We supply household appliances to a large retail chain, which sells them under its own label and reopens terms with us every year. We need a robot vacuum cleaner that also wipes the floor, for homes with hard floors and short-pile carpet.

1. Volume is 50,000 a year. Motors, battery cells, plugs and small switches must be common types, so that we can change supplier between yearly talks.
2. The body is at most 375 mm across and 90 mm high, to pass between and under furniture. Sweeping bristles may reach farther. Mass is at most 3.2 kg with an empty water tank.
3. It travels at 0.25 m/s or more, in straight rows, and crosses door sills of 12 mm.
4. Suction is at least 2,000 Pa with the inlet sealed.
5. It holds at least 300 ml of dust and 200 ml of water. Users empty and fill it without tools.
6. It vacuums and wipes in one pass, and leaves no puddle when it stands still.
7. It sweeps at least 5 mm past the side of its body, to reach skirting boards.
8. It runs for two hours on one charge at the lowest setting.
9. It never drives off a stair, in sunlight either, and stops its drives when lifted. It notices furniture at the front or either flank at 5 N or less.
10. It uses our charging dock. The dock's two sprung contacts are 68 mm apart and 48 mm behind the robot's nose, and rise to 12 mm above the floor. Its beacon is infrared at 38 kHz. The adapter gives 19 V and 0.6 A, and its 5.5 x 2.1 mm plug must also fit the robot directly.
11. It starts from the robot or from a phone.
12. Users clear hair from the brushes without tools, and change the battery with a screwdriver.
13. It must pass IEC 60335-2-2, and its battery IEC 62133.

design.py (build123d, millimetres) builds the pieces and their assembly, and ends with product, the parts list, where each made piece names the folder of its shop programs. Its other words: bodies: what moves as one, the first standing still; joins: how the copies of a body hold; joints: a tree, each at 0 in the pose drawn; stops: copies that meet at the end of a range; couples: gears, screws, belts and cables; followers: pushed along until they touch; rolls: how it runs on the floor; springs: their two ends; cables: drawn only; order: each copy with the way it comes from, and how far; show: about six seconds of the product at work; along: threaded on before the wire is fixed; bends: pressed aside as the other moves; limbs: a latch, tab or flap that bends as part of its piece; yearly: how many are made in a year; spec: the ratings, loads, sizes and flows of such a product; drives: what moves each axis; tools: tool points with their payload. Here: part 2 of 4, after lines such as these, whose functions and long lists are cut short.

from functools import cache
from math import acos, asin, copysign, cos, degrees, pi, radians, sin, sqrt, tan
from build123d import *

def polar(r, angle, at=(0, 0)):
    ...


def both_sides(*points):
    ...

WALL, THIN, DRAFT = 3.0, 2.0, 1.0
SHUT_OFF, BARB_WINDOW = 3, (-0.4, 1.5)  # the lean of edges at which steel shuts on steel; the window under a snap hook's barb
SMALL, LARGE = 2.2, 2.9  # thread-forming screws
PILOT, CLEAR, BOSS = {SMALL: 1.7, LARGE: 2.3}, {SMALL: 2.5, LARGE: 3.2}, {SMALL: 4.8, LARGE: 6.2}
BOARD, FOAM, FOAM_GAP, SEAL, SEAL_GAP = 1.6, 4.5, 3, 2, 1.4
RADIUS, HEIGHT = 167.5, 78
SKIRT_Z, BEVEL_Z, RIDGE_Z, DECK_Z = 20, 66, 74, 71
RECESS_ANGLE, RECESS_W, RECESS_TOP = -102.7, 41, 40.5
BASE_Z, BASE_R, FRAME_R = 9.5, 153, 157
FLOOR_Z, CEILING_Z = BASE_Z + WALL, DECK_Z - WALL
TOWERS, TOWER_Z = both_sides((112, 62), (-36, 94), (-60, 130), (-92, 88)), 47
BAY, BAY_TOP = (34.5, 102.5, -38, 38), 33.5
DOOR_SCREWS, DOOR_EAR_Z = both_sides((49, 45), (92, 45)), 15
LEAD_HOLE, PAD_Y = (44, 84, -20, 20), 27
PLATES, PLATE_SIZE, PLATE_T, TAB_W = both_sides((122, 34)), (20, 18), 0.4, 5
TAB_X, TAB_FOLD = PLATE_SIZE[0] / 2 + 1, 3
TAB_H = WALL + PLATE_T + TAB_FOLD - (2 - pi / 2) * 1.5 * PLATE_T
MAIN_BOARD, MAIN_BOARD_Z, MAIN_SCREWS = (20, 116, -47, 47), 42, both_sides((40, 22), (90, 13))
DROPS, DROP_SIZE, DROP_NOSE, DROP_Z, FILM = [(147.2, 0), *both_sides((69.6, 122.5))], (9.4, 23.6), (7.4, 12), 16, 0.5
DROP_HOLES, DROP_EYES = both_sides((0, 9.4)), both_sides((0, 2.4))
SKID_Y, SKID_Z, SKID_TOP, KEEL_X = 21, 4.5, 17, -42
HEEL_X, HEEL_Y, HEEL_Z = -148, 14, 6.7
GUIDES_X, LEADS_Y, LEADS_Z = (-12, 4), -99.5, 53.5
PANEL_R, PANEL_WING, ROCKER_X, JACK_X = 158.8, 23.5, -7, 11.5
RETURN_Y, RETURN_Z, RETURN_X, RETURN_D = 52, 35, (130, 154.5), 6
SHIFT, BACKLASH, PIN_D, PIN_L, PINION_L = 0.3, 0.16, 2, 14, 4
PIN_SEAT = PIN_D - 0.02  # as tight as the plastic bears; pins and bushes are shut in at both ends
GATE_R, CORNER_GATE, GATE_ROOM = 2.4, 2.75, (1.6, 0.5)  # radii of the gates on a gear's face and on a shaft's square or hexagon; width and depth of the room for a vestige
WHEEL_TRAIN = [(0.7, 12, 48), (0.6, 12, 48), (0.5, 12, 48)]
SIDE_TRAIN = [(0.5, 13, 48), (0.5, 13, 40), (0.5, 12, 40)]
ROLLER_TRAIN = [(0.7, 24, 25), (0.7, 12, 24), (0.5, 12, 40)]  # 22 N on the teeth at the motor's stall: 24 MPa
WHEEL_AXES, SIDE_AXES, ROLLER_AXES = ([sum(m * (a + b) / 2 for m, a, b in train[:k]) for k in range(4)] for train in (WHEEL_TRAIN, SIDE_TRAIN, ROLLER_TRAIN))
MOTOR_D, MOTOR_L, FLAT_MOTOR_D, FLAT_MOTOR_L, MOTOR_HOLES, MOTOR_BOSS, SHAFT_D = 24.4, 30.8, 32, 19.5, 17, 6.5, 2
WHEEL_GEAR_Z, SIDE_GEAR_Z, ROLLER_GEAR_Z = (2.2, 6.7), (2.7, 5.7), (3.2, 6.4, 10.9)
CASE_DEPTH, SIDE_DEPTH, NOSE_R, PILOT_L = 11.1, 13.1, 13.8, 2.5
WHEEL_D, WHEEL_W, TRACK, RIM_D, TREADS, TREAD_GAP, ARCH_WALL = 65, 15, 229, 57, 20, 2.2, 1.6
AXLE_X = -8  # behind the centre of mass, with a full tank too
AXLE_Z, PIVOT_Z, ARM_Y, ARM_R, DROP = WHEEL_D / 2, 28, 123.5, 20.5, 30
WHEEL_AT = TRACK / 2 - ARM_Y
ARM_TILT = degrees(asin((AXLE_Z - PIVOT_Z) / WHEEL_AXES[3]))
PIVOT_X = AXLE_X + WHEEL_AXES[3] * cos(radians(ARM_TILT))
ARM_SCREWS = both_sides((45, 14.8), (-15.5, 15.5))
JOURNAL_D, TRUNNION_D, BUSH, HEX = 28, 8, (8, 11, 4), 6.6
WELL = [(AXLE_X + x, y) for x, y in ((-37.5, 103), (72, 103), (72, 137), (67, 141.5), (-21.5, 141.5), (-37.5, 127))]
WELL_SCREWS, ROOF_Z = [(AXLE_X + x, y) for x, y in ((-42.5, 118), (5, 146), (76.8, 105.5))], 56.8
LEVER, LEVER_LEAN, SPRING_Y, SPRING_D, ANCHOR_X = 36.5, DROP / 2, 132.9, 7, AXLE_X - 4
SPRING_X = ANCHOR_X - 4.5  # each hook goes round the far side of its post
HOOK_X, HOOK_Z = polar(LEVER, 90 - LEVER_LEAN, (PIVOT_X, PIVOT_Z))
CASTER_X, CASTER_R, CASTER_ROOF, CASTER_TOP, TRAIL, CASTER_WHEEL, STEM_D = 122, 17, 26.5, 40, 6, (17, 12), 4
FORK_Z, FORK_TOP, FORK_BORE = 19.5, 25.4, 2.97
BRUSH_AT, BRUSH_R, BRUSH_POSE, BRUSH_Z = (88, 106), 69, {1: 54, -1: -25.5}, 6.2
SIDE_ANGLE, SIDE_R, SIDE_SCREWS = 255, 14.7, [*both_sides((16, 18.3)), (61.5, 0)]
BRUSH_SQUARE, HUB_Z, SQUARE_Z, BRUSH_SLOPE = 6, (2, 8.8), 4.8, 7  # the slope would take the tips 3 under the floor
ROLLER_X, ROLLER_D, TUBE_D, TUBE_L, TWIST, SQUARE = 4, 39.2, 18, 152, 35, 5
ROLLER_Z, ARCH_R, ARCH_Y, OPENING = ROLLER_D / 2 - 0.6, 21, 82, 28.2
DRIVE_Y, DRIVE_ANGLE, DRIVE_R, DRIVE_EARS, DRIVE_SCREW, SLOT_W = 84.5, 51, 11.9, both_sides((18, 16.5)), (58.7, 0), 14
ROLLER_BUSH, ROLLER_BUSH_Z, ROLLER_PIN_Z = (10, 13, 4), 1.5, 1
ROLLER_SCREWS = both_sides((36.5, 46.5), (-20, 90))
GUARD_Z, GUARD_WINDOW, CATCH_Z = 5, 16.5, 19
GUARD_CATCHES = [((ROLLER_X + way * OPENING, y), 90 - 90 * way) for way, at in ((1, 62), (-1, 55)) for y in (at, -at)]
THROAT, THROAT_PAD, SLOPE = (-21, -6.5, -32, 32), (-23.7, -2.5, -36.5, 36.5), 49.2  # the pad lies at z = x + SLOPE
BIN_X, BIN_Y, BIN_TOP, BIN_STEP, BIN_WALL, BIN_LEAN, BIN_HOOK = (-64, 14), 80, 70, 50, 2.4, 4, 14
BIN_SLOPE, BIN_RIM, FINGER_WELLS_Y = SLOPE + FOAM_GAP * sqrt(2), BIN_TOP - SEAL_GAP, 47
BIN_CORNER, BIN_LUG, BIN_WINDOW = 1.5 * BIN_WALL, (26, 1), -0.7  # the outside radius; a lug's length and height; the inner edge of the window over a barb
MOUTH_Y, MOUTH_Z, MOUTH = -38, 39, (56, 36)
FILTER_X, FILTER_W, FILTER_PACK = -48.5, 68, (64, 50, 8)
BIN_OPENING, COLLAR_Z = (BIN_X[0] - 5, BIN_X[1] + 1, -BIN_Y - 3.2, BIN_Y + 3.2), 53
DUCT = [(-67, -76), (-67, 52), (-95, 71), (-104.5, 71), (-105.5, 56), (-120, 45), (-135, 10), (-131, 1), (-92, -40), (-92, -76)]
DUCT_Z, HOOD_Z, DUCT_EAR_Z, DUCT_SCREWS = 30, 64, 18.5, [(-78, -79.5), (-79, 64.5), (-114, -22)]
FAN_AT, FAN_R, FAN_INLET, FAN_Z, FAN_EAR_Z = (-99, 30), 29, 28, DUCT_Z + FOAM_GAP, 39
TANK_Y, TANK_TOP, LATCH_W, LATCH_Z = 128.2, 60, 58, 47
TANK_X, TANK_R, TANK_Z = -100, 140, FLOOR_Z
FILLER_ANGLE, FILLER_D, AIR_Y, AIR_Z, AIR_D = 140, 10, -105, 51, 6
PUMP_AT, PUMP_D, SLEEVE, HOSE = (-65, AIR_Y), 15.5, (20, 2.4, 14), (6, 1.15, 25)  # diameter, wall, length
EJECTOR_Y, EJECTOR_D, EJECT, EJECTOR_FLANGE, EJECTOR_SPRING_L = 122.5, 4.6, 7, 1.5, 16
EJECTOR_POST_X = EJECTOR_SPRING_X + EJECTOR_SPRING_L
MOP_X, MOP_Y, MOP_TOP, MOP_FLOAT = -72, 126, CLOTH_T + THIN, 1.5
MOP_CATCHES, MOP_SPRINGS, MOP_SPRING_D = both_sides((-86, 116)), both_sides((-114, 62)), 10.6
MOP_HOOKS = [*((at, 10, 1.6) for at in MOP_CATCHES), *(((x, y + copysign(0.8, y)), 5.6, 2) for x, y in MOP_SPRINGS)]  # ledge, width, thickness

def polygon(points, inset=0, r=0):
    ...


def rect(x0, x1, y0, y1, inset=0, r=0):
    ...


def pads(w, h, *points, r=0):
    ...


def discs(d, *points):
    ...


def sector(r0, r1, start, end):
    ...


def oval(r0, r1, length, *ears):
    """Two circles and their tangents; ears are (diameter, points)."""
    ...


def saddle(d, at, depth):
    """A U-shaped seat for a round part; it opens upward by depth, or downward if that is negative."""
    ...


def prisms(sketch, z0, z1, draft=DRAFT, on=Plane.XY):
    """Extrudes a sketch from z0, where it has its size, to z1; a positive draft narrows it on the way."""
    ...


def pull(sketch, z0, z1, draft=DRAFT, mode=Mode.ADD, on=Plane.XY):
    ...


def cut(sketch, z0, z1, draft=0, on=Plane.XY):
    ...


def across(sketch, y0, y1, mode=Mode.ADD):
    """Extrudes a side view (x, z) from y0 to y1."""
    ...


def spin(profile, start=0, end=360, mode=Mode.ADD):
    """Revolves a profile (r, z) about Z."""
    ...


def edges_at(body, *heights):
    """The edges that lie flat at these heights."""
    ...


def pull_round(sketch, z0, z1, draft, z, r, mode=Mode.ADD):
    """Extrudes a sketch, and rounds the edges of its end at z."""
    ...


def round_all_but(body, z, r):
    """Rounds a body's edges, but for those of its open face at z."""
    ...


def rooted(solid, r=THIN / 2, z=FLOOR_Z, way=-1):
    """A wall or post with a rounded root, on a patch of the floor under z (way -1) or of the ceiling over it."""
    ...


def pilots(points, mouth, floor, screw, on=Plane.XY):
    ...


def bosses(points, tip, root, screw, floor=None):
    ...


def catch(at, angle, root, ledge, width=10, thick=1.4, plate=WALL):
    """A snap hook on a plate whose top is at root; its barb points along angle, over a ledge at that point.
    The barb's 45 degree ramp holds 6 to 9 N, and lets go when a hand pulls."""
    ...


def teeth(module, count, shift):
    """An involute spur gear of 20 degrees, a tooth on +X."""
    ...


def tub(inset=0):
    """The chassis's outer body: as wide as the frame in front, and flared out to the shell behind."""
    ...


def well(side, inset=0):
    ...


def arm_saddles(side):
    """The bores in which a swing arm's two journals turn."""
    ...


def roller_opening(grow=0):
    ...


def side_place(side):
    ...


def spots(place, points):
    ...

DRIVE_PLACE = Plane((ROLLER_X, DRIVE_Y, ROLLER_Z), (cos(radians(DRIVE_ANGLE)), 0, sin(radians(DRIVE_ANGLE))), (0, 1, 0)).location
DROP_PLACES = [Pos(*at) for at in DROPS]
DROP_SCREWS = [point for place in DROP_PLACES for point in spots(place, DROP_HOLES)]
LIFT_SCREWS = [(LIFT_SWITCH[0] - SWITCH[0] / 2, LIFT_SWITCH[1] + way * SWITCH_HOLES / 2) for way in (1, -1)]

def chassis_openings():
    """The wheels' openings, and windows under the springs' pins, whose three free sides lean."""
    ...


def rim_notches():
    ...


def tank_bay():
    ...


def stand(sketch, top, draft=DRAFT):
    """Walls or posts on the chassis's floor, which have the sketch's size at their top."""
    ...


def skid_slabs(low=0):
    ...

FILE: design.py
def make_chassis():
    wall_x, wall_top = TANK_X + 0.5, TANK_TOP
    with BuildPart() as chassis:
        add(tub())
        add(tub(WALL), mode=Mode.SUBTRACT)
        with BuildPart():  # two skids lift the nose onto a sill of 15, and leave the caster half its radius to climb
            spin([(106, BASE_Z + 1), (116, SKID_Z), (145, SKID_Z), (BASE_R + 0.5, BASE_Z - 0.3), (161, SKID_TOP - 1.3), (161, SKID_TOP), (FRAME_R + 0.05, SKID_TOP), (FRAME_R, SKIRT_Z), (FRAME_R - 1.5, SKIRT_Z), (BASE_R - 1, BASE_Z + 1)], -20, 20)
            add(skid_slabs(), mode=Mode.INTERSECT)
        with BuildPart():  # a keel behind the roller's guard, where the melt comes in
            across(polygon([(KEEL_X - 15, BASE_Z), (KEEL_X - 3, SKID_Z), (KEEL_X + 3, SKID_Z), (KEEL_X + 9, BASE_Z)]), -5, 5)
            pull(pads(50, 4.6, (KEEL_X, 0)), BASE_Z, 0, mode=Mode.INTERSECT)
        with BuildPart():  # two heels meet the floor before the tank's valves do
            across(polygon([(HEEL_X - 3, BASE_Z), (HEEL_X - 2, HEEL_Z), (HEEL_X + 2, HEEL_Z), (HEEL_X + 14, BASE_Z)]), -20, 20)
            pull(pads(50, 2.4, *both_sides((HEEL_X, HEEL_Y))), BASE_Z, 0, mode=Mode.INTERSECT)
        for start, end in ((95, 128), (232, 246)):  # lips inside the top shell
            pull(sector(RADIUS - WALL - 2.2, RADIUS - WALL - 0.2, start, end), SKIRT_Z, SKIRT_Z + 3)
        with BuildPart():
            # Tank bay wall, wheel wells and the switch panel's posts, kept inside the tub
            with BuildPart(mode=Mode.PRIVATE) as wall:
                pull(discs(2 * TANK_R - 1), FLOOR_Z - 1, wall_top, 0.6)
                pull(rect(-150, wall_x + WALL, -140, 140), FLOOR_Z - 1, wall_top, 0.6, Mode.INTERSECT)
                pull(rect(wall_x, wall_x + WALL, -130, 130), FLOOR_Z - 1, wall_top, 0.6)
                cut(discs(2 * (TANK_R - 0.5 - WALL)), FLOOR_Z - 1, wall_top, -0.6)
            add(rooted(wall.part, THIN))
            for side in (1, -1):
                stand(well(side), PIVOT_Z)
                pull(Rot(0, 0, RECESS_ANGLE) * rect(PANEL_R - 1.7, PANEL_R + 3.3, side * 21.2, side * (PANEL_WING + 1.6)), RECESS_TOP - 4, FLOOR_Z - 1, -0.6)
            with BuildPart(mode=Mode.INTERSECT):
                add(tub(1))
                pull(discs(2 * RADIUS), SKIRT_Z, HEIGHT, 0)
        cut(Rot(0, 0, RECESS_ANGLE) * rect(PANEL_R - 0.05, PANEL_R + THIN + 0.05, -PANEL_WING - 0.1, PANEL_WING + 0.1), SKIRT_Z + 0.05, RECESS_TOP, -0.5)
        # Shelf for the tank, the air nipple's notch, and the ejectors' posts and notches
        add(tank_bay(), mode=Mode.SUBTRACT)
        cut(saddle(6, (AIR_Y, AIR_Z), 10), wall_x - 1, wall_x + 4, on=Plane.YZ)
        stand(pads(THIN, 8.6, *both_sides((EJECTOR_POST_X + THIN / 2 + 0.06, EJECTOR_Y))), AIR_Z + 4, 0.5)
        stand(pads(7, 1.4, *both_sides((EJECTOR_POST_X + 4.5, EJECTOR_Y - 1))), AIR_Z - 4, 0.5)
        for side in (1, -1):
            cut(saddle(EJECTOR_D + 0.3, (side * EJECTOR_Y, AIR_Z), 10), wall_x - 1, EJECTOR_POST_X + 4, on=Plane.YZ)
        # Saddles of the swing arms, seats and bosses for side gearboxes, bosses for wheel housings
        cut(discs(2 * SIDE_R + 0.4, *both_sides(BRUSH_AT)), FLOOR_Z, SKIRT_Z, -DRAFT)
        for side in (1, -1):
            add(arm_saddles(side), mode=Mode.SUBTRACT)
            bosses([(x, side * y) for x, y in WELL_SCREWS], PIVOT_Z, FLOOR_Z, LARGE)
            bosses(spots(side_place(side), SIDE_SCREWS), FLOOR_Z + SIDE_DEPTH - THIN, FLOOR_Z, LARGE)
        cut(discs(12.6, *both_sides(BRUSH_AT)), BASE_Z, FLOOR_Z)
        # Roller opening with its collar, and guides for the bin
        stand(roller_opening(THIN), CATCH_Z)
        bosses(ROLLER_SCREWS, CATCH_Z, FLOOR_Z, SMALL)
        stand(pads(34, 2, *both_sides((BIN_X[0] + 17, BIN_Y + 1.3))), COLLAR_Z - 0.5, 0.6)
        # Battery bay with the door's ears, and posts for the main board
        stand(rect(*BAY, inset=-THIN, r=3), BAY_TOP + THIN)
        stand(pads(13.5, 14, *DOOR_SCREWS, r=3), DOOR_EAR_Z + THIN)
        pull(discs(BOSS[LARGE], *DOOR_SCREWS), DOOR_EAR_Z + 10, DOOR_EAR_Z + 1, -DRAFT)
        pilots(DOOR_SCREWS, DOOR_EAR_Z, DOOR_EAR_Z + 8.5, LARGE)
        bosses(MAIN_SCREWS, MAIN_BOARD_Z, BAY_TOP + THIN, SMALL)
        # Caster well and stem bearing
        stand(discs(2 * CASTER_R + 5.4, (CASTER_X, 0)), CASTER_ROOF + WALL)
        pull_round(discs(2 * CASTER_R + 1.4, (CASTER_X, 0)), CASTER_ROOF, BASE_Z, -DRAFT, CASTER_ROOF, THIN / 2, Mode.SUBTRACT)
        pull(discs(8.4, (CASTER_X, 0)), CASTER_TOP, CASTER_ROOF + 1, -DRAFT)
        pull(discs(8.4, (CASTER_X, 0)), FORK_TOP + 0.1, CASTER_ROOF, -DRAFT)
        cut(discs(STEM_D + 0.2, (CASTER_X, 0)), FORK_TOP, CASTER_TOP)
        pull_round(rect(*BAY, r=1), BAY_TOP, BASE_Z, -DRAFT, BAY_TOP, 0.8, Mode.SUBTRACT)
        cut(pads(9.6, 16, *((x, y - copysign(3, y)) for x, y in DOOR_SCREWS), r=2), DOOR_EAR_Z, BASE_Z, -DRAFT)
        cut(rect(*LEAD_HOLE, r=4), BAY_TOP, BAY_TOP + THIN)  # two fingers reach the battery's plug, and its lead folds away here
        cut(roller_opening(), CATCH_Z, BASE_Z, -DRAFT)
        # Screw towers under the top shell's bosses
        stand(discs(10.4, *TOWERS), TOWER_Z + 1)
        cut(discs(6.8, *TOWERS), TOWER_Z - WALL, BASE_Z, -DRAFT)
        cut(discs(BOSS[LARGE] + 0.3, *TOWERS), TOWER_Z, TOWER_Z + 1, -15)
        cut(discs(CLEAR[LARGE], *TOWERS), TOWER_Z - WALL, TOWER_Z)
        # Ledges and prongs that keep the rear leads against the right wheel housing
        for x in GUIDES_X:
            stand(rect(x - 0.8, x + 0.8, LEADS_Y - 2.7, LEADS_Y + 4), LEADS_Z, 0.6)
            stand(rect(x - 1, x + 1, LEADS_Y + 2, LEADS_Y + 6), CEILING_Z - 0.6, 0.6)
            stand(rect(x - 1, x + 1, LEADS_Y - 4.5, LEADS_Y), PIVOT_Z - 0.5, 0.6)
        # Seats of the bumper springs, each pin over a window in the floor
        for side in (1, -1):
            y = side * RETURN_Y
            stand(rect(RETURN_X[0] - THIN, RETURN_X[0] - 0.05, y - 5, y + 5), RETURN_Z + 4, 0.6)
            stand(rect(RETURN_X[0] - 6, RETURN_X[0] - 1, y - 0.7, y + 0.7), RETURN_Z, 0.6)
        add(chassis_openings() + rim_notches(), mode=Mode.SUBTRACT)
        pull(discs(4.4, *((side * RETURN_Y, RETURN_Z) for side in (1, -1))), RETURN_X[0] - 0.5, RETURN_X[0] + 5, 4, on=Plane.YZ)
        # Drop sensor seats and slots for the charging plates' tabs
        for place in DROP_PLACES:
            cut(place * pads(DROP_SIZE[0] + 0.4, DROP_SIZE[1] + 0.4, r=3), FLOOR_Z, SKIRT_Z, -DRAFT)
            cut(place * pads(*DROP_NOSE, r=1), BASE_Z, FLOOR_Z)
        bosses(DROP_SCREWS, DROP_Z, FLOOR_Z, SMALL, BASE_Z + 1)
        cut(pads(1.2, TAB_W + 0.4, *((x + way * TAB_X, y) for x, y in PLATES for way in (1, -1))), BASE_Z, FLOOR_Z)
        # Duct bosses, pump socket, and the mop holder's ledges and spring pockets
        bosses(DUCT_SCREWS, DUCT_EAR_Z, FLOOR_Z, SMALL)
        stand(discs(SLEEVE[0] + 3.2, PUMP_AT), FLOOR_Z + SLEEVE[2], 0.6)
        cut(discs(SLEEVE[0] - 0.3, PUMP_AT), FLOOR_Z, FLOOR_Z + SLEEVE[2], -0.6)
        stand(pads(15, 7.5, *((x, y - copysign(1.75, y)) for x, y in MOP_CATCHES)), CATCH_Z)
        pull(discs(MOP_SPRING_D + 4.6, *MOP_SPRINGS), CATCH_Z, FLOOR_Z, -DRAFT)
        cut(discs(MOP_SPRING_D + 0.8, *MOP_SPRINGS), CATCH_Z - THIN, BASE_Z, -DRAFT)
        for (x, y), width, thick in MOP_HOOKS:
            cut(rect(x - width / 2 + 0.2, x + width / 2 - 0.2, y - copysign(thick + 1.6, y), y), CATCH_Z, BASE_Z, -DRAFT)  # guides the tapered hook, with 0.25 a side
    return chassis.part


def make_battery_door():
    with BuildPart() as door:
        pull(rect(*BAY, inset=-0.2, r=1), BASE_Z, FLOOR_Z)
        pull(pads(9.2, 12.6, *((x, y - copysign(1.6, y)) for x, y in DOOR_SCREWS), r=2), BASE_Z, DOOR_EAR_Z)
        cut(pads(6, 9, *((x, y - copysign(1.5, y)) for x, y in DOOR_SCREWS), r=2.5), DOOR_EAR_Z - THIN, BASE_Z, -DRAFT)
        cut(discs(CLEAR[LARGE], *DOOR_SCREWS), BASE_Z, DOOR_EAR_Z)
        with BuildPart():  # ramps that lead a sill under the roller's guard
            x = ROLLER_X + OPENING + 8
            across(polygon([(x, BASE_Z), (x + 0.2, GUARD_Z), (x + 2, GUARD_Z), (x + 22, BASE_Z)]), -30, 30)
            pull(pads(60, THIN, *both_sides((x + 10, SKID_Y))), BASE_Z, 0, mode=Mode.INTERSECT)
    return door.part


def make_battery_pad():
    with BuildPart() as pad:
        pull(pads(50, 10, r=2), 0, 3, 0)
    return pad.part


def charging_plate(folded):
    """A brass pad whose two tabs pass through the floor and are folded down on it."""
    (w, h), mid, rise, radius = PLATE_SIZE, TAB_X, WALL + PLATE_T, 1.5 * PLATE_T
    tip = [(mid, rise), (mid - TAB_FOLD, rise)] if folded else [(mid, TAB_H)]
    with BuildSketch() as section:
        with BuildLine():
            FilletPolyline(*((-x, z) for x, z in tip[::-1]), (-mid, 0), (mid, 0), *tip, radius=radius)
        trace(line_width=PLATE_T)
    with BuildPart() as plate:
        across(section.sketch, -TAB_W / 2, TAB_W / 2)
        pull(pads(w, h, r=2), -PLATE_T / 2, PLATE_T / 2, 0)
    return plate.part


def make_charging_plate():
    return charging_plate(True)


def make_drop_housing():
    """Two wells keep emitter and receiver apart, so that only the floor returns light; its board clamps it."""
    with BuildPart() as housing:
        pull(pads(DROP_SIZE[0], DROP_NOSE[1] + 1.4, r=1), FLOOR_Z, DROP_Z)
        pull(pads(DROP_NOSE[0] - 0.2, DROP_NOSE[1] - 0.2, r=1), FLOOR_Z, BASE_Z + FILM)
        cut(pads(4.8, 3.6, *DROP_EYES, r=0.5), BASE_Z + FILM, DROP_Z, -DRAFT)
    return housing.part


def make_drop_window():
    """Black film that passes only infrared; it lies flush with the chassis and is wiped clean."""
    with BuildPart() as film:
        pull(pads(DROP_NOSE[0] - 0.3, DROP_NOSE[1] - 0.3, r=1), 0, FILM, 0)
    return film.part


def make_caster_fork():
    axle, gap = (-TRAIL, CASTER_WHEEL[0] / 2), CASTER_WHEEL[1] / 2 + 0.3
    with BuildPart() as fork:
        pull(discs(2 * CASTER_R), FORK_Z + THIN, BASE_Z + 1.5)
        cut(discs(2 * CASTER_R - 3.8), BASE_Z + 1.5, FORK_Z, DRAFT)
        for side in (1, -1):
            with BuildPart():
                across(polygon([(-TRAIL - 3.5, 5), (-TRAIL + 3.5, 5), (7, FORK_Z + 1), (-TRAIL - 5.5, FORK_Z + 1)]), 0, side * 12)
                pull(rect(-20, 20, side * gap, side * (gap + 3.4)), FORK_Z + 1, 4, 0.6, Mode.INTERSECT)
        pull(discs(8.4), FORK_TOP, FORK_Z + 1, -DRAFT)
        cut(discs(STEM_D - 0.03), FORK_Z, FORK_TOP)  # the stem's head keeps the fork on
        across(discs(FORK_BORE, axle), -11, 11, Mode.SUBTRACT)
    return fork.part


def make_caster_roller():
    r, half = CASTER_WHEEL[0] / 2, CASTER_WHEEL[1] / 2
    with BuildSketch() as section:
        with BuildLine():
            tread = ThreePointArc((r - 1.5, -half + 0.5), (r, 0), (r - 1.5, half - 0.5))
            Polyline(tread @ 1, (r - 2.8, half - 0.5), (r - 3, 1), (3.4, 1), (3.2, half), (1.6, half), (1.6, -half), (3.2, -half), (3.4, -1), (r - 3, -1), (r - 2.8, -half + 0.5), tread @ 0)
        make_face()
    with BuildPart() as roller:
        spin(section.sketch)
    return roller.part


STEM_GROOVE, STEM_L, STEM_RING = (3.2, CASTER_TOP + 0.1 - FORK_Z, CASTER_TOP + 1.3 - FORK_Z), 23.6, (3, 0.8)
STEM = [(0, -1.6), (2.9, -1.6), (3.25, -1.25), (3.25, 0), (STEM_D / 2, 0), (STEM_D / 2, STEM_L - 0.4), (STEM_D / 2 - 0.4, STEM_L), (0, STEM_L)]


def make_caster_stem():
    d, start, end = STEM_GROOVE
    with BuildPart() as stem:
        spin(STEM)
        spin(rect(d / 2, STEM_D, start, end), mode=Mode.SUBTRACT)  # for an O-ring, which keeps the caster in and lets a hand pull it out for cleaning
    return stem.part


# Gears

def core_web(module, count, hub, z0, z1):
    """Cores a gear's face from z0 to z1, between hub and rim."""
    rim = module * (count / 2 - 1.25 - SHIFT) - 1.5
    low = 0.1 if z1 > z0 else -0.1
    spin([(hub, z0 - low), (rim, z0 - low), (rim - 0.15, z1), (hub + 0.15, z1)], mode=Mode.SUBTRACT)


def compound_gear(large, small, large_w, length):
    with BuildPart() as gear:
        pull(teeth(large[0], large[2], -SHIFT), 0, large_w, 0)
        pull(teeth(small[0], small[1], SHIFT), large_w, length, 0)
        core_web(large[0], large[2], 2.8, 0, large_w - 1.8)
        cut(discs(PIN_D + 0.15), 0, length)
    return gear.part


def gate_groove(pin, z, way):
    """Room for a gear's gate in the face at z, cut up (way 1) or down; the gear runs on the collar that it leaves round the pin."""
    width, depth = GATE_ROOM
    cut(discs(2 * GATE_R + width, pin) - discs(2 * GATE_R - width, pin), z, z + way * depth)


def gate_dimples(angles, z):
    """Room for a shaft's gate in each corner of its socket's floor."""
    width, depth = GATE_ROOM
    cut(discs(width, *(polar(CORNER_GATE, a) for a in angles)), z, z - depth)


def d_shaft(d):
    """A motor shaft's section at its flat."""
    with BuildSketch() as sketch:
        Circle(d / 2)
        add(rect(d / 2 - 0.5, d, -d, d), mode=Mode.SUBTRACT)
    return sketch.sketch


def make_pinion():
    with BuildPart() as pinion:
        pull(teeth(*WHEEL_TRAIN[2][:2], SHIFT), 0, PINION_L, 0)
        cut(d_shaft(SHAFT_D - 0.02), 0, PINION_L)  # the flat drives it, and a post in each gear case keeps it on
    return pinion.part


def make_first_gear():
    return compound_gear(WHEEL_TRAIN[2], WHEEL_TRAIN[1], 3.5, CASE_DEPTH - THIN - 0.4)


def make_second_gear():
    return compound_gear(WHEEL_TRAIN[1], WHEEL_TRAIN[0], 3.5, CASE_DEPTH - THIN - 0.4)


def make_brush_gear():
    return compound_gear(SIDE_TRAIN[2], SIDE_TRAIN[1], 3, 6.5)


def make_drive_gear():
    return compound_gear(ROLLER_TRAIN[2], ROLLER_TRAIN[1], 3, ROLLER_GEAR_Z[2] - ROLLER_GEAR_Z[0])


def make_wheel_gear():
    (m, _, count), (z0, z1) = WHEEL_TRAIN[0], WHEEL_GEAR_Z
    with BuildSketch() as key:
        RegularPolygon(HEX / 2, 6, major_radius=False)
    with BuildPart() as gear:
        pull(teeth(m, count, -SHIFT), z0, z1, 0)
        core_web(m, count, 5, z1, 4.6)
        pull(discs(9.6), z1, CASE_DEPTH - 1.2)
        pull(discs(BUSH[0] - 0.12), CASE_DEPTH - 1.2, CASE_DEPTH + 2.7, 0)
        pull(discs(BUSH[0] - 0.12), z0, -3.4, 0)
        pull(key.sketch, -3.4, WHEEL_AT - 2.5, 0.5)
        cut(discs(4.6), CASE_DEPTH + 2.7, 0, DRAFT)
        pilots([(0, 0)], WHEEL_AT - 2.5, 0, LARGE)
    return gear.part


def make_side_gear():
    (m, _, count), (z0, z1) = SIDE_TRAIN[0], SIDE_GEAR_Z
    with BuildPart() as gear:
        pull(teeth(m, count, -SHIFT), z0, z1, 0)
        core_web(m, count, 4, z1, 4.6)
        pull(discs(5), z1, SIDE_DEPTH + THIN, 0.5)
        pull(discs(7.8), z0, HUB_Z[1] - FLOOR_Z, 0.5)
        pull(pads(BRUSH_SQUARE, BRUSH_SQUARE, r=1.1), HUB_Z[1] - FLOOR_Z, SQUARE_Z - FLOOR_Z, 0.5)
        cut(discs(2.4), SIDE_DEPTH + THIN, 0.5, 0.5)
        pilots([(0, 0)], SQUARE_Z - FLOOR_Z, -1, SMALL)
    return gear.part


def make_idler_gear():
    (m, _, count), width = ROLLER_TRAIN[1], ROLLER_GEAR_Z[2] - ROLLER_GEAR_Z[1]
    with BuildPart() as gear:
        pull(teeth(m, count, -SHIFT), 0, width, 0)
        core_web(m, count, 2.8, 0, width - 2)
        cut(discs(PIN_D + 0.1), 0, width)
    return gear.part


def make_roller_gear():
    (m, _, count), (_, z0, z1) = ROLLER_TRAIN[0], ROLLER_GEAR_Z
    shoulder, end = ROLLER_BUSH_Z + ROLLER_BUSH[2] + 0.2, CASE_DEPTH + 2.3  # the end carries the gate, clear of the cover
    with BuildPart() as gear:
        pull(teeth(m, count, SHIFT), z0, z1, 0)
        pull(discs(ROLLER_BUSH[1] - 1), z0, shoulder, 0)
        pull(discs(ROLLER_BUSH[0] - 0.08), shoulder, -4, 0.55)
        cut(discs(BUSH[1] + 0.8), z1, z1 - 1)  # the cover's bush reaches into its face
        pull(discs(BUSH[0] - 0.1), z1 - 1, end, 0)
        cut(pads(SQUARE + 0.5, SQUARE + 0.5, r=0.4), -4, 7.8, 0.6)
        cut(discs(4.4), end, z1 - 1, DRAFT)
    return gear.part


# Wheel modules

def motor_face(x, z0, z1, screw):
    cut(discs(MOTOR_BOSS + 0.15, (x, 0)), z0, z1)
    cut(discs(screw + 0.3, *both_sides((x, MOTOR_HOLES / 2))), z0, z1)


def arm_case():
    """The right-hand gear case: X from the axle to the motor, Z outboard, the lever toward +Y."""
    pivot = (WHEEL_AXES[3], 0)
    lever = Location(pivot, ARM_TILT - LEVER_LEAN)
    with BuildPart() as case:
        pull(oval(ARM_R, NOSE_R + 1.3, pivot[0]), CASE_DEPTH, 0)
        pull(discs(5.2, *ARM_SCREWS), CASE_DEPTH, 0)
        # Motor sleeve, whose end is the inner journal
        pull(discs(JOURNAL_D + 1.7, pivot), 0, -18.2)
        pull(discs(JOURNAL_D, pivot), -18.2, -21, 0.8)
        # Lever: a blade for the drop switch and a finger for the spring
        pull(lever * rect(-1.2, 1.2, 13, LEVER - 2.2), CASE_DEPTH, -11.5, 0.5)
        pull(lever * polygon([(-1.6, 13), (2.4, 13), (1.3, LEVER - 1), (1.1, LEVER + 0.9), (2.6, LEVER + 1.5), (2.6, LEVER + 2.7), (-1.6, LEVER + 2.7)]), CASE_DEPTH, CASE_DEPTH - 3.4)
        with BuildPart(mode=Mode.SUBTRACT):
            pull_round(oval(ARM_R - THIN, NOSE_R - 0.7, pivot[0]), CASE_DEPTH, THIN, DRAFT, THIN, THIN / 2)
            cut(discs(4.8, *ARM_SCREWS), CASE_DEPTH, THIN, -DRAFT)
        pull_round(discs(MOTOR_D + 0.2, pivot), 0, -21, -DRAFT, 0, 0.6, Mode.SUBTRACT)  # its corner clears the can's chamfer
        motor_face(pivot[0], 0, THIN, 3)
        pull(discs(BUSH[1] + 4), 0, -3.1)
        cut(discs(BUSH[1] - 0.06), THIN, THIN - BUSH[2])
        cut(discs(BUSH[0] + 0.6), -3.1, 0)
        pull(discs(5, *((x, 0) for x in WHEEL_AXES[1:3])), 0, -1.2)
        cut(discs(PIN_SEAT, *((x, 0) for x in WHEEL_AXES[1:3])), THIN, 0)
        gate_groove((WHEEL_AXES[1], 0), THIN, -1)
        pilots(ARM_SCREWS, CASE_DEPTH, THIN + 2, SMALL)
    return case.part


def make_right_arm_case():
    return arm_case()


def make_left_arm_case():
    with BuildPart() as case:
        add(arm_case())
        mirror(about=Plane.XZ, mode=Mode.REPLACE)
    return case.part


def make_arm_cover():
    pivot, top, pins = (WHEEL_AXES[3], 0), CASE_DEPTH + THIN, [(x, 0) for x in WHEEL_AXES[1:3]]
    with BuildPart() as cover:
        pull(oval(ARM_R, NOSE_R + 1.3, pivot[0]), CASE_DEPTH, top, 15)
        pull(discs(5.2, *ARM_SCREWS), CASE_DEPTH, top, 0)
        pull(discs(BUSH[1] + 4), top, top + 2.2)
        pull(discs(5, *pins), top, top + 2.2)
        pull(discs(TRUNNION_D + 3, pivot), top, top + 2.6)
        pull(discs(TRUNNION_D, pivot), top + 2.6, top + 5.4, 0)  # outer journal
        pull(discs(7, pivot), CASE_DEPTH, THIN + PINION_L + 0.5)
        cut(discs(4.4, pivot), THIN + PINION_L + 0.5, top + 3.6, DRAFT)
        cut(discs(BUSH[1] - 0.06), CASE_DEPTH, CASE_DEPTH + 3)
        cut(discs(PIN_D + 0.05, *pins), CASE_DEPTH, PIN_L + 0.1)
        gate_groove(pins[1], CASE_DEPTH, 1)
        cut(discs(CLEAR[SMALL], *ARM_SCREWS), CASE_DEPTH, top)
    return cover.part


def make_wheel_hub():
    r, half = RIM_D / 2, WHEEL_W / 2
    with BuildSketch() as key:
        RegularPolygon(HEX / 2 + 0.08, 6, major_radius=False)
    with BuildSketch() as section:
        add(polygon([(0, -5), (r - 2.4, -5), (r - 2.3, -half), (r - 0.2, -half), (r, 0), (r - 0.2, half), (r - 2.2, half), (r - 2.5, -2.5), (6, -2.5), (5.8, 5), (0, 5)]))
        fillet([v for v in section.vertices() if v.X > 0 and v.Y in (-5, -2.5)], 1.2)
    with BuildPart() as hub:
        spin(section.sketch)
        for k in range(6):
            pull(Rot(0, 0, 60 * k) * rect(5, r - 1.5, -0.8, 0.8), -2.6, 3)
        cut(key.sketch, 5, -2.5, 0.5)
        gate_dimples(range(0, 360, 60), -2.5)
        cut(discs(CLEAR[LARGE]), -5, 0)
    return hub.part


def make_tyre():
    r, half, step = RIM_D / 2, WHEEL_W / 2, 360 / TREADS
    with BuildPart() as tyre:
        spin([(r - 0.2, -half), (r + 2.3, -half), (r + 2.5, 0), (r + 2.3, half), (r - 0.2, half), (r, 0)])
        for way in (1, -1):  # bars across the whole tread, whose gaps catch a sill's edge; each half narrows toward its side
            with BuildPart(mode=Mode.PRIVATE) as block:
                pull(sector(r + 1.5, WHEEL_D / 2, -0.3 * step, 0.3 * step), 0, way * (half - 0.5), 1)
            with PolarLocations(0, TREADS):
                add(block.part)
    return tyre.part


def anchor_window(side):
    """Under the spring anchor's lip; its three free sides lean."""
    back, span = ANCHOR_X - 3.35, (HOOK_Z + 1.2, ROOF_Z - THIN)
    with BuildPart() as window:
        pull(pads(4.2, 3.2, (back, side * SPRING_Y)), *span, -SHUT_OFF)
        pull(rect(back - 10, back, -150, 150), *span, -0.5, Mode.INTERSECT)
    return window.solids()


def wheel_housing():
    """The left-hand housing; the chassis has the lower halves of its two saddles."""
    axle, under = (AXLE_X, AXLE_Z), ROOF_Z - THIN
    stop_x = PIVOT_X - (ROOF_Z - PIVOT_Z) * tan(radians(LEVER_LEAN)) - 1.6 / cos(radians(LEVER_LEAN))
    ears = WELL_SCREWS
    with BuildPart() as housing:
        for inset, arch_gap, mode in ((0, TREAD_GAP + ARCH_WALL, Mode.ADD), (THIN, TREAD_GAP, Mode.SUBTRACT)):
            with BuildPart(mode=mode) as body:
                pull(rect(WELL[0][0], PIVOT_X, WELL[0][1], WELL[-1][1] - 0.2, inset), PIVOT_Z, DECK_Z)
                across(discs(WHEEL_D + 2 * arch_gap, axle), 100, 130, Mode.INTERSECT)
                pull(well(1, inset), PIVOT_Z, ROOF_Z - inset)
                round_all_but(body, PIVOT_Z, THIN / 2 if inset else THIN)
            if not inset:
                pull(discs(7, *ears), PIVOT_Z, PIVOT_Z + WALL, 0)
                for (x, y), (dx, dy) in zip(ears, ((1, 0), (0, -1), (-1, 0))):
                    pull(pads(7 - abs(dx), 7 - abs(dy), (x + 3 * dx, y + 3 * dy)), PIVOT_Z, PIVOT_Z + WALL, 0)
        cut(discs(CLEAR[LARGE], *ears), PIVOT_Z, PIVOT_Z + WALL)
        add(arm_saddles(1), mode=Mode.SUBTRACT)
        # The pad is the arm's upper stop, and the slot's end its lower one
        pull(rect(AXLE_X - 3, AXLE_X + 3, ARM_Y + 7, ARM_Y + CASE_DEPTH + 1), under, AXLE_Z + ARM_R)
        cut(rect(stop_x, PIVOT_X + 10.6, ARM_Y - 12.2, ARM_Y + CASE_DEPTH + 0.7), under, ROOF_Z)
        cut(rect(stop_x + 5, HOOK_X + 4, SPRING_Y - 2.3, ARM_Y + CASE_DEPTH + 0.7), under, ROOF_Z)
        # Spring anchor, its lip over a window, and the drop switch's bosses
        pull(rect(ANCHOR_X - 3.4, ANCHOR_X, SPRING_Y - 1.7, SPRING_Y + 1.7), HOOK_Z + 3, ROOF_Z, -0.5)
        pull(rect(ANCHOR_X - 5.2, ANCHOR_X - 1, SPRING_Y - 1.5, SPRING_Y + 1.5), HOOK_Z + 3, HOOK_Z + 1.2, 0)
        pull(rect(ANCHOR_X - 1, ANCHOR_X + 5, SPRING_Y - 1, SPRING_Y + 1), ROOF_Z + 2.4, ROOF_Z, -DRAFT)
        add(anchor_window(1), mode=Mode.SUBTRACT)
        pull(discs(BOSS[SMALL], *LIFT_SCREWS), under - 7, under + 1, -0.8)
        pilots(LIFT_SCREWS, ROOF_Z, under - 5.9, SMALL)
    return housing.part


def make_left_wheel_housing():
    return wheel_housing()


def make_right_wheel_housing():
    with BuildPart() as housing:
        add(wheel_housing())
        mirror(about=Plane.XZ, mode=Mode.REPLACE)
    return housing.part


def coil(outer, wire, length):
    with BuildPart() as spring:
        Cylinder(outer / 2, length, align=(Align.CENTER, Align.CENTER, Align.MIN))
        Hole(outer / 2 - wire)
    return spring.part


WHEEL_SPRING = dict(wire=0.8, outer=SPRING_D, active_coils=40, free_length=46, fitted_length=round(HOOK_X + 2.2 - SPRING_X, 1), ends="hooks")
BUMPER_SPRING = dict(wire=0.4, outer=RETURN_D, active_coils=12, free_length=31, fitted_length=RETURN_X[1] - RETURN_X[0], ends="closed")
MOP_SPRING = dict(wire=0.6, outer=MOP_SPRING_D, active_coils=7, free_length=18.5, fitted_length=CATCH_Z - THIN - MOP_TOP, ends="closed")  # 1 N
EJECTOR_SPRING = dict(wire=0.7, outer=6.5, active_coils=15, free_length=27.5, fitted_length=EJECTOR_SPRING_L, ends="closed")  # 8 N


def make_mop_spring():
    return coil(*(MOP_SPRING[k] for k in ("outer", "wire", "fitted_length")))


def make_ejector_spring():
    return coil(*(EJECTOR_SPRING[k] for k in ("outer", "wire", "fitted_length")))


def make_wheel_spring():
    return coil(*(WHEEL_SPRING[k] for k in ("outer", "wire", "fitted_length")))


def make_bumper_spring():
    return coil(*(BUMPER_SPRING[k] for k in ("outer", "wire", "fitted_length")))


# Side brushes

def make_side_case():
    length, pins = SIDE_AXES[3], [(x, 0) for x in SIDE_AXES[1:3]]
    with BuildPart() as case:
        pull(oval(SIDE_R, NOSE_R, length, (8, SIDE_SCREWS)), SIDE_DEPTH - THIN, SIDE_DEPTH, 0)
        pull(oval(SIDE_R, NOSE_R, length), SIDE_DEPTH - THIN, 0)
        pull_round(oval(SIDE_R - THIN, NOSE_R - THIN, length), SIDE_DEPTH, THIN, DRAFT, THIN, THIN / 2, Mode.SUBTRACT)
        pull(discs(12.4), THIN, 2.5, 0)  # thrust face of the output gear
        pull(discs(12.4), 0, -PILOT_L, 0)  # pilot in the chassis's floor
        cut(discs(8), WALL, -PILOT_L, 0.5)
        for pin, z in zip(pins, (2.5, 6)):
            pull(discs(4.8, pin), z, THIN, -DRAFT)
            gate_groove(pin, z, -1)
        pull(discs(5.4, (length, 0)), SIDE_DEPTH - PINION_L - 0.5, THIN, -DRAFT)
        cut(discs(2.8, (length, 0)), SIDE_DEPTH - PINION_L - 0.5, 2.5, DRAFT)
        cut(discs(PIN_SEAT, *pins), 0, 6)
        cut(discs(CLEAR[LARGE], *SIDE_SCREWS), SIDE_DEPTH, SIDE_DEPTH - THIN)
    return case.part


def make_side_cover():
    length, top, pins = SIDE_AXES[3], SIDE_DEPTH + THIN, [(x, 0) for x in SIDE_AXES[1:3]]
    with BuildPart() as cover:
        pull(oval(SIDE_R, NOSE_R, length, (8, SIDE_SCREWS)), SIDE_DEPTH, top, 0)
        pull(discs(8), 5.9, SIDE_DEPTH, -DRAFT)
        pull(discs(4.6, pins[0]), 9.4, SIDE_DEPTH, -DRAFT)
        cut(discs(5.2), 5.9, top, 0.5)
        cut(discs(PIN_D + 0.05, *pins), 6, PIN_L + 0.1)
        motor_face(length, SIDE_DEPTH, top, 2.5)
        cut(discs(CLEAR[LARGE], *SIDE_SCREWS), SIDE_DEPTH, top)
    return cover.part


TUFT_D, TUFT_ROOT, ARM_END, TUFT_BEND = 3.2, 7, 20, 40


def brush_arm(angle=0):
    """The plane at a tuft's root, square to its sloping arm."""
    return Plane(Rot(0, 0, angle) * Pos(TUFT_ROOT, 0) * Rot(0, BRUSH_SLOPE, 0) * Plane.YZ.location)


def make_brush_hub():
    (bottom, top), seat = (z - BRUSH_Z for z in HUB_Z), SQUARE_Z - BRUSH_Z
    parting = (TUFT_ROOT - 11) * tan(radians(BRUSH_SLOPE))
    with BuildPart() as hub:
        spin([(0, bottom), (4.5, bottom), (10.8, parting - 0.6), (11, parting), (10.5, top), (0, top)])
        for k in range(3):
            pull(discs(5.2), 0, ARM_END - TUFT_ROOT, DRAFT, on=brush_arm(120 * k))
            cut(discs(TUFT_D), 0, ARM_END - TUFT_ROOT, on=brush_arm(120 * k))
        cut(pads(BRUSH_SQUARE - 0.1, BRUSH_SQUARE - 0.1, r=1.1), top, seat, 0.5)
        gate_dimples(range(45, 360, 90), seat)
        cut(discs(4.6), seat - 1, bottom, -DRAFT)
        cut(discs(CLEAR[SMALL]), seat, bottom)
    return hub.part


def make_tuft():
    """Straight from its socket, and bent by the floor."""
    with BuildPart() as tuft:
        pull(discs(TUFT_D), 0, TUFT_BEND - TUFT_ROOT, 0, on=brush_arm())
        with BuildSketch(brush_arm().offset(TUFT_BEND - TUFT_ROOT)):
            Circle(TUFT_D / 2)
        with BuildSketch(Plane.YZ.offset(BRUSH_R)):
            with Locations((0, 0.95 - BRUSH_Z)):
                Ellipse(2.3, 0.95)
        loft()
    return tuft.part


# Main roller

def arch(r):
    with BuildSketch() as sketch:
        with Locations((ROLLER_X, ROLLER_Z)):
            Circle(r)
            Rectangle(3 * r, r, align=(Align.CENTER, Align.MAX), mode=Mode.SUBTRACT)
    return sketch.sketch


def housing_openings():
    """The suction throat, and the seats of the bearing block and of the gear case's pilot."""
    seat = saddle(SLOT_W + 0.2, (ROLLER_X, ROLLER_Z), GUARD_Z + THIN - ROLLER_Z)
    return [*prisms(rect(*THROAT, r=1.2), GUARD_Z + THIN, BIN_STEP), *(solid for side in (1, -1) for solid in prisms(seat, side * 78, side * 90, 0, Plane.XZ))]

def make_roller_housing():
    outer, end, foot, x = ARCH_R + WALL, DRIVE_Y - 0.1, GUARD_Z + THIN, ROLLER_X
    posts = Plane(DRIVE_PLACE)
    with BuildPart() as housing:
        across(arch(outer), -90, 90)
        across(polygon([(-2, ROLLER_Z), (31.9, ROLLER_Z), (31.7, 27), (6, 47), (2.5, 47.5), (-1.2, 45.5)]), 75, 90)
        pull(rect(-40, 50, -end, end), ROLLER_Z, BIN_STEP + 5, 0.5, Mode.INTERSECT)
        with BuildPart(mode=Mode.SUBTRACT):  # the left end wall rises to carry the gear case
            pull(rect(-40, 50, 70, ARCH_Y - 0.1), ROLLER_Z, BIN_STEP + 5, -0.5)
            across(arch(outer), 60, 90, Mode.SUBTRACT)
        with BuildPart():  # suction throat with its sloping pad
            pull(rect(*THROAT_PAD), ROLLER_Z, BIN_STEP)
            across(polygon([(-40, SLOPE - 40), (10, SLOPE + 10), (-40, SLOPE + 10)]), -50, 50, Mode.SUBTRACT)
        pull(rect(x - outer, x + outer, -end, end), ROLLER_Z, foot)
        pull(rect(*THROAT_PAD), ROLLER_Z, foot)
        # Flange on the chassis's collar, notched for the guard's hooks
        pull(rect(x - OPENING - THIN, x + OPENING - 0.3, -end - WALL, end), ROLLER_Z, ROLLER_Z + THIN, 0)
        fillet(edges_at(housing, ROLLER_Z, ROLLER_Z + THIN).filter_by(lambda edge: abs((edge @ 0.5).Y) < end - 1 and abs((edge @ 0.5).X - x) < OPENING - 0.4), 0.5)
        for u, v in ROLLER_SCREWS:
            pull(rect(u - 7 if u > 0 else u - 3.2, u + 3.2, v + (3.2 if u > 0 else -7) * v / abs(v), v + (-3.2 if u > 0 else 3.2) * v / abs(v), r=2.5), ROLLER_Z, ROLLER_Z + THIN, 0)
        cut(discs(CLEAR[SMALL], *ROLLER_SCREWS), ROLLER_Z, ROLLER_Z + THIN)
        cut(pads(7, 11, *(at for at, _ in GUARD_CATCHES)), ROLLER_Z, ROLLER_Z + THIN)
        with BuildPart(mode=Mode.SUBTRACT) as room:
            across(arch(ARCH_R), -90, 90)
            pull(rect(x - ARCH_R, x + ARCH_R, -90, 90), ROLLER_Z, foot, -DRAFT)
            pull(rect(-40, 50, -ARCH_Y - 0.1, ARCH_Y + 0.1), foot, BIN_STEP, 0.5, Mode.INTERSECT)
            fillet(room.edges() - edges_at(room, foot, ROLLER_Z), 1.2)
        add(housing_openings(), mode=Mode.SUBTRACT)
        pull(discs(BOSS[SMALL] + 0.4, *DRIVE_EARS), CASE_DEPTH - THIN, -1, -DRAFT, on=posts)
        pilots(DRIVE_EARS, CASE_DEPTH - THIN, 1, SMALL, posts)
    return housing.part


def drive_outline():
    return oval(DRIVE_R, NOSE_R, ROLLER_AXES[3], (6, [*DRIVE_EARS, DRIVE_SCREW]))


def make_drive_case():
    length, pins = ROLLER_AXES[3], [(x, 0) for x in ROLLER_AXES[1:3]]
    with BuildPart() as case:
        pull(drive_outline(), CASE_DEPTH - THIN, CASE_DEPTH, 0)
        pull(oval(DRIVE_R, NOSE_R, length), CASE_DEPTH - THIN, 0)
        pull(discs(5.6, DRIVE_SCREW), CASE_DEPTH - THIN, 4)
        pull_round(oval(DRIVE_R - 1.8, NOSE_R - 1.8, length), CASE_DEPTH, THIN, DRAFT, THIN, THIN / 2, Mode.SUBTRACT)
        pull(discs(SLOT_W), 0, -PILOT_L, 0)  # pilot in the housing's end wall
        pull(discs(ROLLER_BUSH[1] + 3.4), ROLLER_BUSH_Z + 2.7, THIN, -DRAFT)
        cut(discs(ROLLER_BUSH[1] - 0.06), ROLLER_BUSH_Z, CASE_DEPTH)
        cut(discs(ROLLER_BUSH[0] + 0.6), THIN, -PILOT_L, DRAFT)
        pull(discs(4, pins[0]), ROLLER_GEAR_Z[1] - 0.2, THIN, -0.5)
        pull(discs(5, pins[1]), ROLLER_GEAR_Z[0] - 0.2, THIN, -DRAFT)
        cut(discs(PIN_SEAT, *pins), ROLLER_PIN_Z, 8)
        pull(discs(9.4, (length, 0)), THIN, 3, 0)
        motor_face(length, 0, 3, 3)
        cut(discs(CLEAR[SMALL], *DRIVE_EARS), CASE_DEPTH, CASE_DEPTH - THIN)
        cut(discs(PILOT[SMALL], DRIVE_SCREW), CASE_DEPTH, 4)
    return case.part


def make_drive_cover():
    top, pins = CASE_DEPTH + THIN, [(x, 0) for x in ROLLER_AXES[1:3]]
    with BuildPart() as cover:
        pull(drive_outline(), CASE_DEPTH, top, 0)
        pull(discs(BUSH[1] + 4), top, top + 2.2)
        pull(discs(5, *pins), top, top + ROLLER_PIN_Z + 2)
        pull(discs(5, (ROLLER_AXES[3], 0)), CASE_DEPTH, 7.8)
        cut(discs(2.8, (ROLLER_AXES[3], 0)), 7.8, CASE_DEPTH, DRAFT)
        cut(discs(BUSH[1] - 0.06), CASE_DEPTH, CASE_DEPTH + 3)
        cut(discs(PIN_D + 0.05, *pins), CASE_DEPTH, ROLLER_PIN_Z + PIN_L + 0.1)
        for pin in pins:
            gate_groove(pin, CASE_DEPTH, 1)
        cut(discs(CLEAR[SMALL], *DRIVE_EARS, DRIVE_SCREW), CASE_DEPTH, top)
    return cover.part


def make_roller_tube():
    with BuildPart() as tube:
        Cylinder(TUBE_D / 2, TUBE_L)
        Hole(TUBE_D / 2 - THIN)
    return tube.part


def end_cap():
    """A plug for the roller's tube, with a hair guard and the felt washer's neck; Z from the tube's end."""
    plug = TUBE_D / 2 - THIN - 0.03
    spin([(0, 4), (4.5, 4), (4.5, THIN), (13, THIN), (13, 0), (plug, 0), (plug - 0.08, -7.5), (plug - 0.5, -8), (plug - 1.7, -8), (plug - 1.9, 0), (0, 0)])


def make_drive_cap():
    with BuildPart() as cap:
        end_cap()
        square = pads(SQUARE + 0.3, SQUARE + 0.3, r=0.6)
        pull(square, 4, 6.5, 0)
        pull(square, 6.5, 10, 8)  # tapered, so that the roller tilts out of its socket
        cut(discs(2.4), 0, 6, DRAFT)
    return cap.part


def make_idle_cap():
    with BuildPart() as cap:
        end_cap()
        pull(discs(6.4), 0, -8)
        cut(discs(2.97), 4, -6.5)
    return cap.part


def make_felt_washer():
    with BuildPart() as washer:
        Cylinder(9, 2, align=(Align.CENTER, Align.CENTER, Align.MIN))
        Hole(4.35)
    return washer.part


def chevron(section):
    """A section wound along the roller's tube in a V."""
    with BuildPart() as row:
        add(Solid.extrude_linear_with_rotation(Rot(0, 0, -TWIST / 2) * section.face(), (0, 0, 0), (0, 0, TUBE_L / 2 - 0.5), TWIST))
        mirror(about=Plane.XY)
    return row.part


def row_foot():
    return sector(TUBE_D / 2 + 0.03, TUBE_D / 2 + 1.4, -20, 20)


def make_roller_flap():
    with BuildSketch() as section:
        add(row_foot())
        add(polygon([(TUBE_D / 2 + 1, -0.9), (ROLLER_D / 2 - 0.3, -0.55), (ROLLER_D / 2 - 0.3, 0.55), (TUBE_D / 2 + 1, 0.9)]))
    return chevron(section.sketch)


def make_bristle_strip():
    count, half = 14, TUBE_L / 2 - 0.5
    with BuildPart() as strip:
        add(chevron(row_foot()))
        with Locations(*(Rot(0, 0, TWIST * ((k + 0.5) / count - 0.5)) * Pos(TUBE_D / 2 + 0.8, 0, way * half * (k + 0.5) / count) * Rot(0, 90, 0) for k in range(count) for way in (1, -1))):
            Cone(1.2, 2.1, (ROLLER_D - TUBE_D) / 2 - 0.9, align=(Align.CENTER, Align.CENTER, Align.MIN))
    return strip.part


def make_bearing_block():
    r = SLOT_W / 2
    with BuildPart() as block:
        for grow, z0, z1 in ((2, 0, 1.6), (0, 1.6, 4.4)):
            pull(discs(2 * (r + grow)), z0, z1, 0)
            pull(rect(-r - grow, r + grow, -r - 2, 0), z0, z1, 0)
        spin([(3.2, 4.5), (3.3, 1.6), (r - 1.9, 1.6), (r - 1.8, 4.5)], mode=Mode.SUBTRACT)
        cut(discs(3.2), 0, 3.45)  # blind: it keeps the pin in, and takes the roller's end thrust
    return block.part


def make_roller_guard():
    x, top = ROLLER_X, GUARD_Z + THIN
    edge = (x - OPENING - 7, x + OPENING + 7, -DRIVE_Y - 7, DRIVE_Y + 20)
    with BuildPart() as guard:
        pull(rect(*edge, r=8), BASE_Z, GUARD_Z, 35)
        cut(rect(*edge, inset=WALL, r=6), BASE_Z, top, 35)
        cut(rect(x - GUARD_WINDOW, x + GUARD_WINDOW, 1.5 - ARCH_Y, ARCH_Y - 1.5, r=2), GUARD_Z, top, -20)
        pull(pads(SLOT_W - 1, 2, (x, -ARCH_Y - 1.3)), top, ROLLER_Z - SLOT_W / 2 - 2.05)  # holds the bearing block up
        for at, angle in GUARD_CATCHES:
            catch(at, angle, top, CATCH_Z)
    return guard.part


LIP = [(-6, 0), (-6, -1.2), (-2, -1.2), (3.2, -4.6), (3.8, -3.8), (-0.5, 0)]


def make_scraper_lip():
    with BuildPart() as lip:
        across(polygon(LIP), 3 - ARCH_Y, ARCH_Y - 3)
    return lip.part


# Bin, filter and duct

def bin_back(z):
    return BIN_X[0] - (z - FLOOR_Z) * tan(radians(BIN_LEAN))


def bin_body(inset=0):
    low, step, slope, top = FLOOR_Z + inset, BIN_STEP + inset, BIN_SLOPE + inset * sqrt(2), BIN_RIM
    with BuildSketch() as side:
        add(polygon([(bin_back(low) + inset, low), (low - slope, low), (step - slope, step), (BIN_X[1] - 0.4 - inset, step), (BIN_X[1] - inset, top), (bin_back(top) + inset, top)]))
        fillet(side.vertices().sort_by_distance((step - slope, step))[0], BIN_WALL / 2 + inset)
    with BuildPart() as body:
        across(side.sketch, -90, 90)
        pull(rect(-80, 30, -BIN_Y, BIN_Y, inset), top, 0, mode=Mode.INTERSECT)
        round_all_but(body, top, BIN_CORNER - inset)
    return body.part


BIN_INLET = (THROAT[0] - 1.2, THROAT[1] - 2.2, THROAT[2] + 0.5, THROAT[3] - 0.5)
BIN_LATCH_X = sum(BIN_X) / 2


def bin_mouth():
    return prisms(pads(*MOUTH, (MOUTH_Y, MOUTH_Z), r=3), BIN_X[0] - 8, BIN_X[0] + 2.5, on=Plane.YZ)


def duct_mouth():
    return prisms(pads(*MOUTH, (MOUTH_Y, MOUTH_Z), r=3), DUCT[0][0] + 4, DUCT[0][0] - 8, on=Plane.YZ)


def make_bin():
    with BuildPart() as dust_bin:
        add(bin_body())
        with BuildPart(mode=Mode.SUBTRACT) as room:
            add(bin_body(BIN_WALL))
            # A chimney over the inlet keeps the dust in, and two guides take the filter
            cut(rect(*BIN_INLET, inset=-1.4, r=2.6), BIN_STEP + 5, FLOOR_Z, -DRAFT)
            fillet(room.edges(Select.NEW), 0.7)
            for way in (1, -1):
                y = MOUTH_Y + way * (FILTER_W / 2 + 0.8)
                cut(polygon([(-70, y), (FILTER_X + 0.55, y), (FILTER_X + 0.55, y - 3.5 * way), (FILTER_X + 2, y - 3.5 * way), (FILTER_X + 2, y + 1.3 * way), (-70, y + 1.3 * way)], r=0.5), BIN_TOP - 5, FLOOR_Z, -0.5)
                fillet(room.edges(Select.NEW) - edges_at(room, BIN_TOP - 5), 0.6)
        cut(rect(*BIN_INLET, r=1.2), BIN_SLOPE + BIN_INLET[0] - 1, BIN_STEP + 5, DRAFT)
        add(bin_mouth(), mode=Mode.SUBTRACT)
        pull(pads(BIN_LUG[0], 2 * BIN_LUG[1], *both_sides((BIN_LATCH_X, BIN_Y))), BIN_RIM, BIN_TOP - BIN_HOOK)  # lugs for the cover's hooks; one takes the gate, clear of the gasket
    return dust_bin.part


def hook_width():
    return prisms(pads(10.6, 200, (BIN_LATCH_X, 0)), BIN_TOP + BIN_WALL, BIN_TOP - BIN_HOOK - 3, SHUT_OFF)[0]


BIN_PLAN = (bin_back(BIN_RIM), BIN_X[1], -BIN_Y, BIN_Y)


def make_bin_cover():
    top, lug, plan = BIN_TOP + BIN_WALL, BIN_TOP - BIN_HOOK, BIN_PLAN
    wells = both_sides((BIN_LATCH_X, FINGER_WELLS_Y))
    with BuildPart() as cover:
        pull(rect(*plan, r=BIN_CORNER), BIN_TOP, top, 0)
        pull(rect(*plan, inset=BIN_WALL + 0.1, r=2.6), BIN_TOP, BIN_RIM - 2, 4)
        with BuildPart(mode=Mode.SUBTRACT) as room:
            pull(rect(*plan, inset=BIN_WALL + 1.7, r=1.2), BIN_RIM - 2, BIN_TOP)
            cut(pads(36, 20, *wells, r=5), BIN_TOP, BIN_TOP - 10, 2)
            fillet(edges_at(room, BIN_TOP), 0.8)
        cut(pads(20, FILTER_W + 2, (plan[0], MOUTH_Y)), BIN_RIM - 2, BIN_TOP - 2, DRAFT)
        pull(pads(1.4, FILTER_W - 8, (FILTER_X - 6, MOUTH_Y)), BIN_TOP, BIN_TOP - 2)  # keeps the filter down
        # Wells for thumb and fingers, to either side of the dirt's way in
        pull_round(pads(36, 20, *wells, r=5), BIN_TOP, BIN_TOP - 10, 2, BIN_TOP - 10, 3)
        pull_round(pads(32.6, 16.6, *wells, r=3.4), top, top - 10, 2, top - 10, 1.2, Mode.SUBTRACT)
        for side in (1, -1):  # square hooks carry the full bin; a fingernail bends them off their lugs
            y = lambda d: side * (BIN_Y + d)
            pull(rect(BIN_LATCH_X - 8, BIN_LATCH_X + 8, y(-1), y(2.6)), BIN_TOP, top, 0)
            with BuildPart():
                pull(polygon([(y(1.15), top), (y(2.6), top), (y(2.2), lug - 3), (y(1.3), lug - 3), (y(0.1), lug - 0.9), (y(0.1), lug - 0.1), (y(0.9), lug - 0.1)]), BIN_LATCH_X - 6, BIN_LATCH_X + 6, 0, on=Plane.YZ)
                add(hook_width(), mode=Mode.INTERSECT)
            cut(rect(BIN_LATCH_X - 5.4, BIN_LATCH_X + 5.4, y(BIN_WINDOW), y(1.15)), BIN_TOP, top)
    return cover.part


FILTER_Z = (FLOOR_Z + BIN_WALL, BIN_TOP - 2.1)


def make_filter_frame():
    face = (MOUTH_Y - FILTER_W / 2, MOUTH_Y + FILTER_W / 2, *FILTER_Z)
    with BuildPart() as frame:
        pull(rect(*face, r=2), FILTER_X, -70, 0.5, on=Plane.YZ)
        cut(pads(FILTER_PACK[0] + 0.2, FILTER_PACK[1] + 0.2, (MOUTH_Y, sum(FILTER_Z) / 2), r=0.5), FILTER_X - 1.5, -70, -0.5, Plane.YZ)
        cut(pads(FILTER_W / 3 - 4, FILTER_Z[1] - FILTER_Z[0] - 9, *((MOUTH_Y + k * (FILTER_W / 3 - 2), sum(FILTER_Z) / 2) for k in (-1, 0, 1)), r=1), FILTER_X, FILTER_X - 1.5, on=Plane.YZ)
        pull(pads(2, 8, *((MOUTH_Y + way * (FILTER_W / 2 - 1.4), BIN_TOP - 12) for way in (1, -1))), FILTER_X, FILTER_X + 0.35, 15, on=Plane.YZ)  # take up the guides' draft
        across(polygon([*((bin_back(z) + BIN_WALL + 0.7 * FOAM, z) for z in (0, 80)), (-80, 80), (-80, 0)]), -90, 10, Mode.SUBTRACT)
    return frame.part


def make_filter_mesh():
    with BuildPart() as mesh:
        pull(pads(*FILTER_PACK[:2], r=1), 0, 0.5, 0)
    return mesh.part


def gasket(outer, inner, thickness=FOAM):
    with BuildPart() as foam:
        pull(outer, 0, thickness, 0)
        cut(inner, 0, thickness)
    return foam.part


def make_throat_gasket():
    return gasket(pads(72, 29, r=2), pads(63, 19, r=1))


def make_mouth_gasket():
    return gasket(pads(MOUTH[0] + 9, MOUTH[1] + 10, r=3), pads(*MOUTH, r=3))


def make_filter_gasket():
    w, h = FILTER_W, FILTER_Z[1] - FILTER_Z[0] - 0.2
    return gasket(pads(w, h, r=2), pads(w - 10, h - 10, r=1))


def make_fan_gasket():
    return gasket(discs(FAN_INLET + 14), discs(FAN_INLET + 2))


def make_cover_gasket():
    return gasket(rect(*BIN_PLAN, r=BIN_CORNER), rect(*BIN_PLAN, inset=BIN_WALL + 0.1, r=2.6), SEAL)


def make_duct_gasket():
    return gasket(polygon(DUCT, -0.5), polygon(DUCT, WALL + 1), SEAL)


def duct_body(inset=0):
    with BuildPart() as body:
        pull(polygon(DUCT, inset), FLOOR_Z, DUCT_Z - inset, BIN_LEAN)
        pull(rect(DUCT[-1][0], DUCT[0][0], DUCT[0][1], 2 * MOUTH_Y - DUCT[0][1] - 1, inset), FLOOR_Z, HOOD_Z - inset, BIN_LEAN)
        round_all_but(body, FLOOR_Z, WALL / 2)
    return body.part
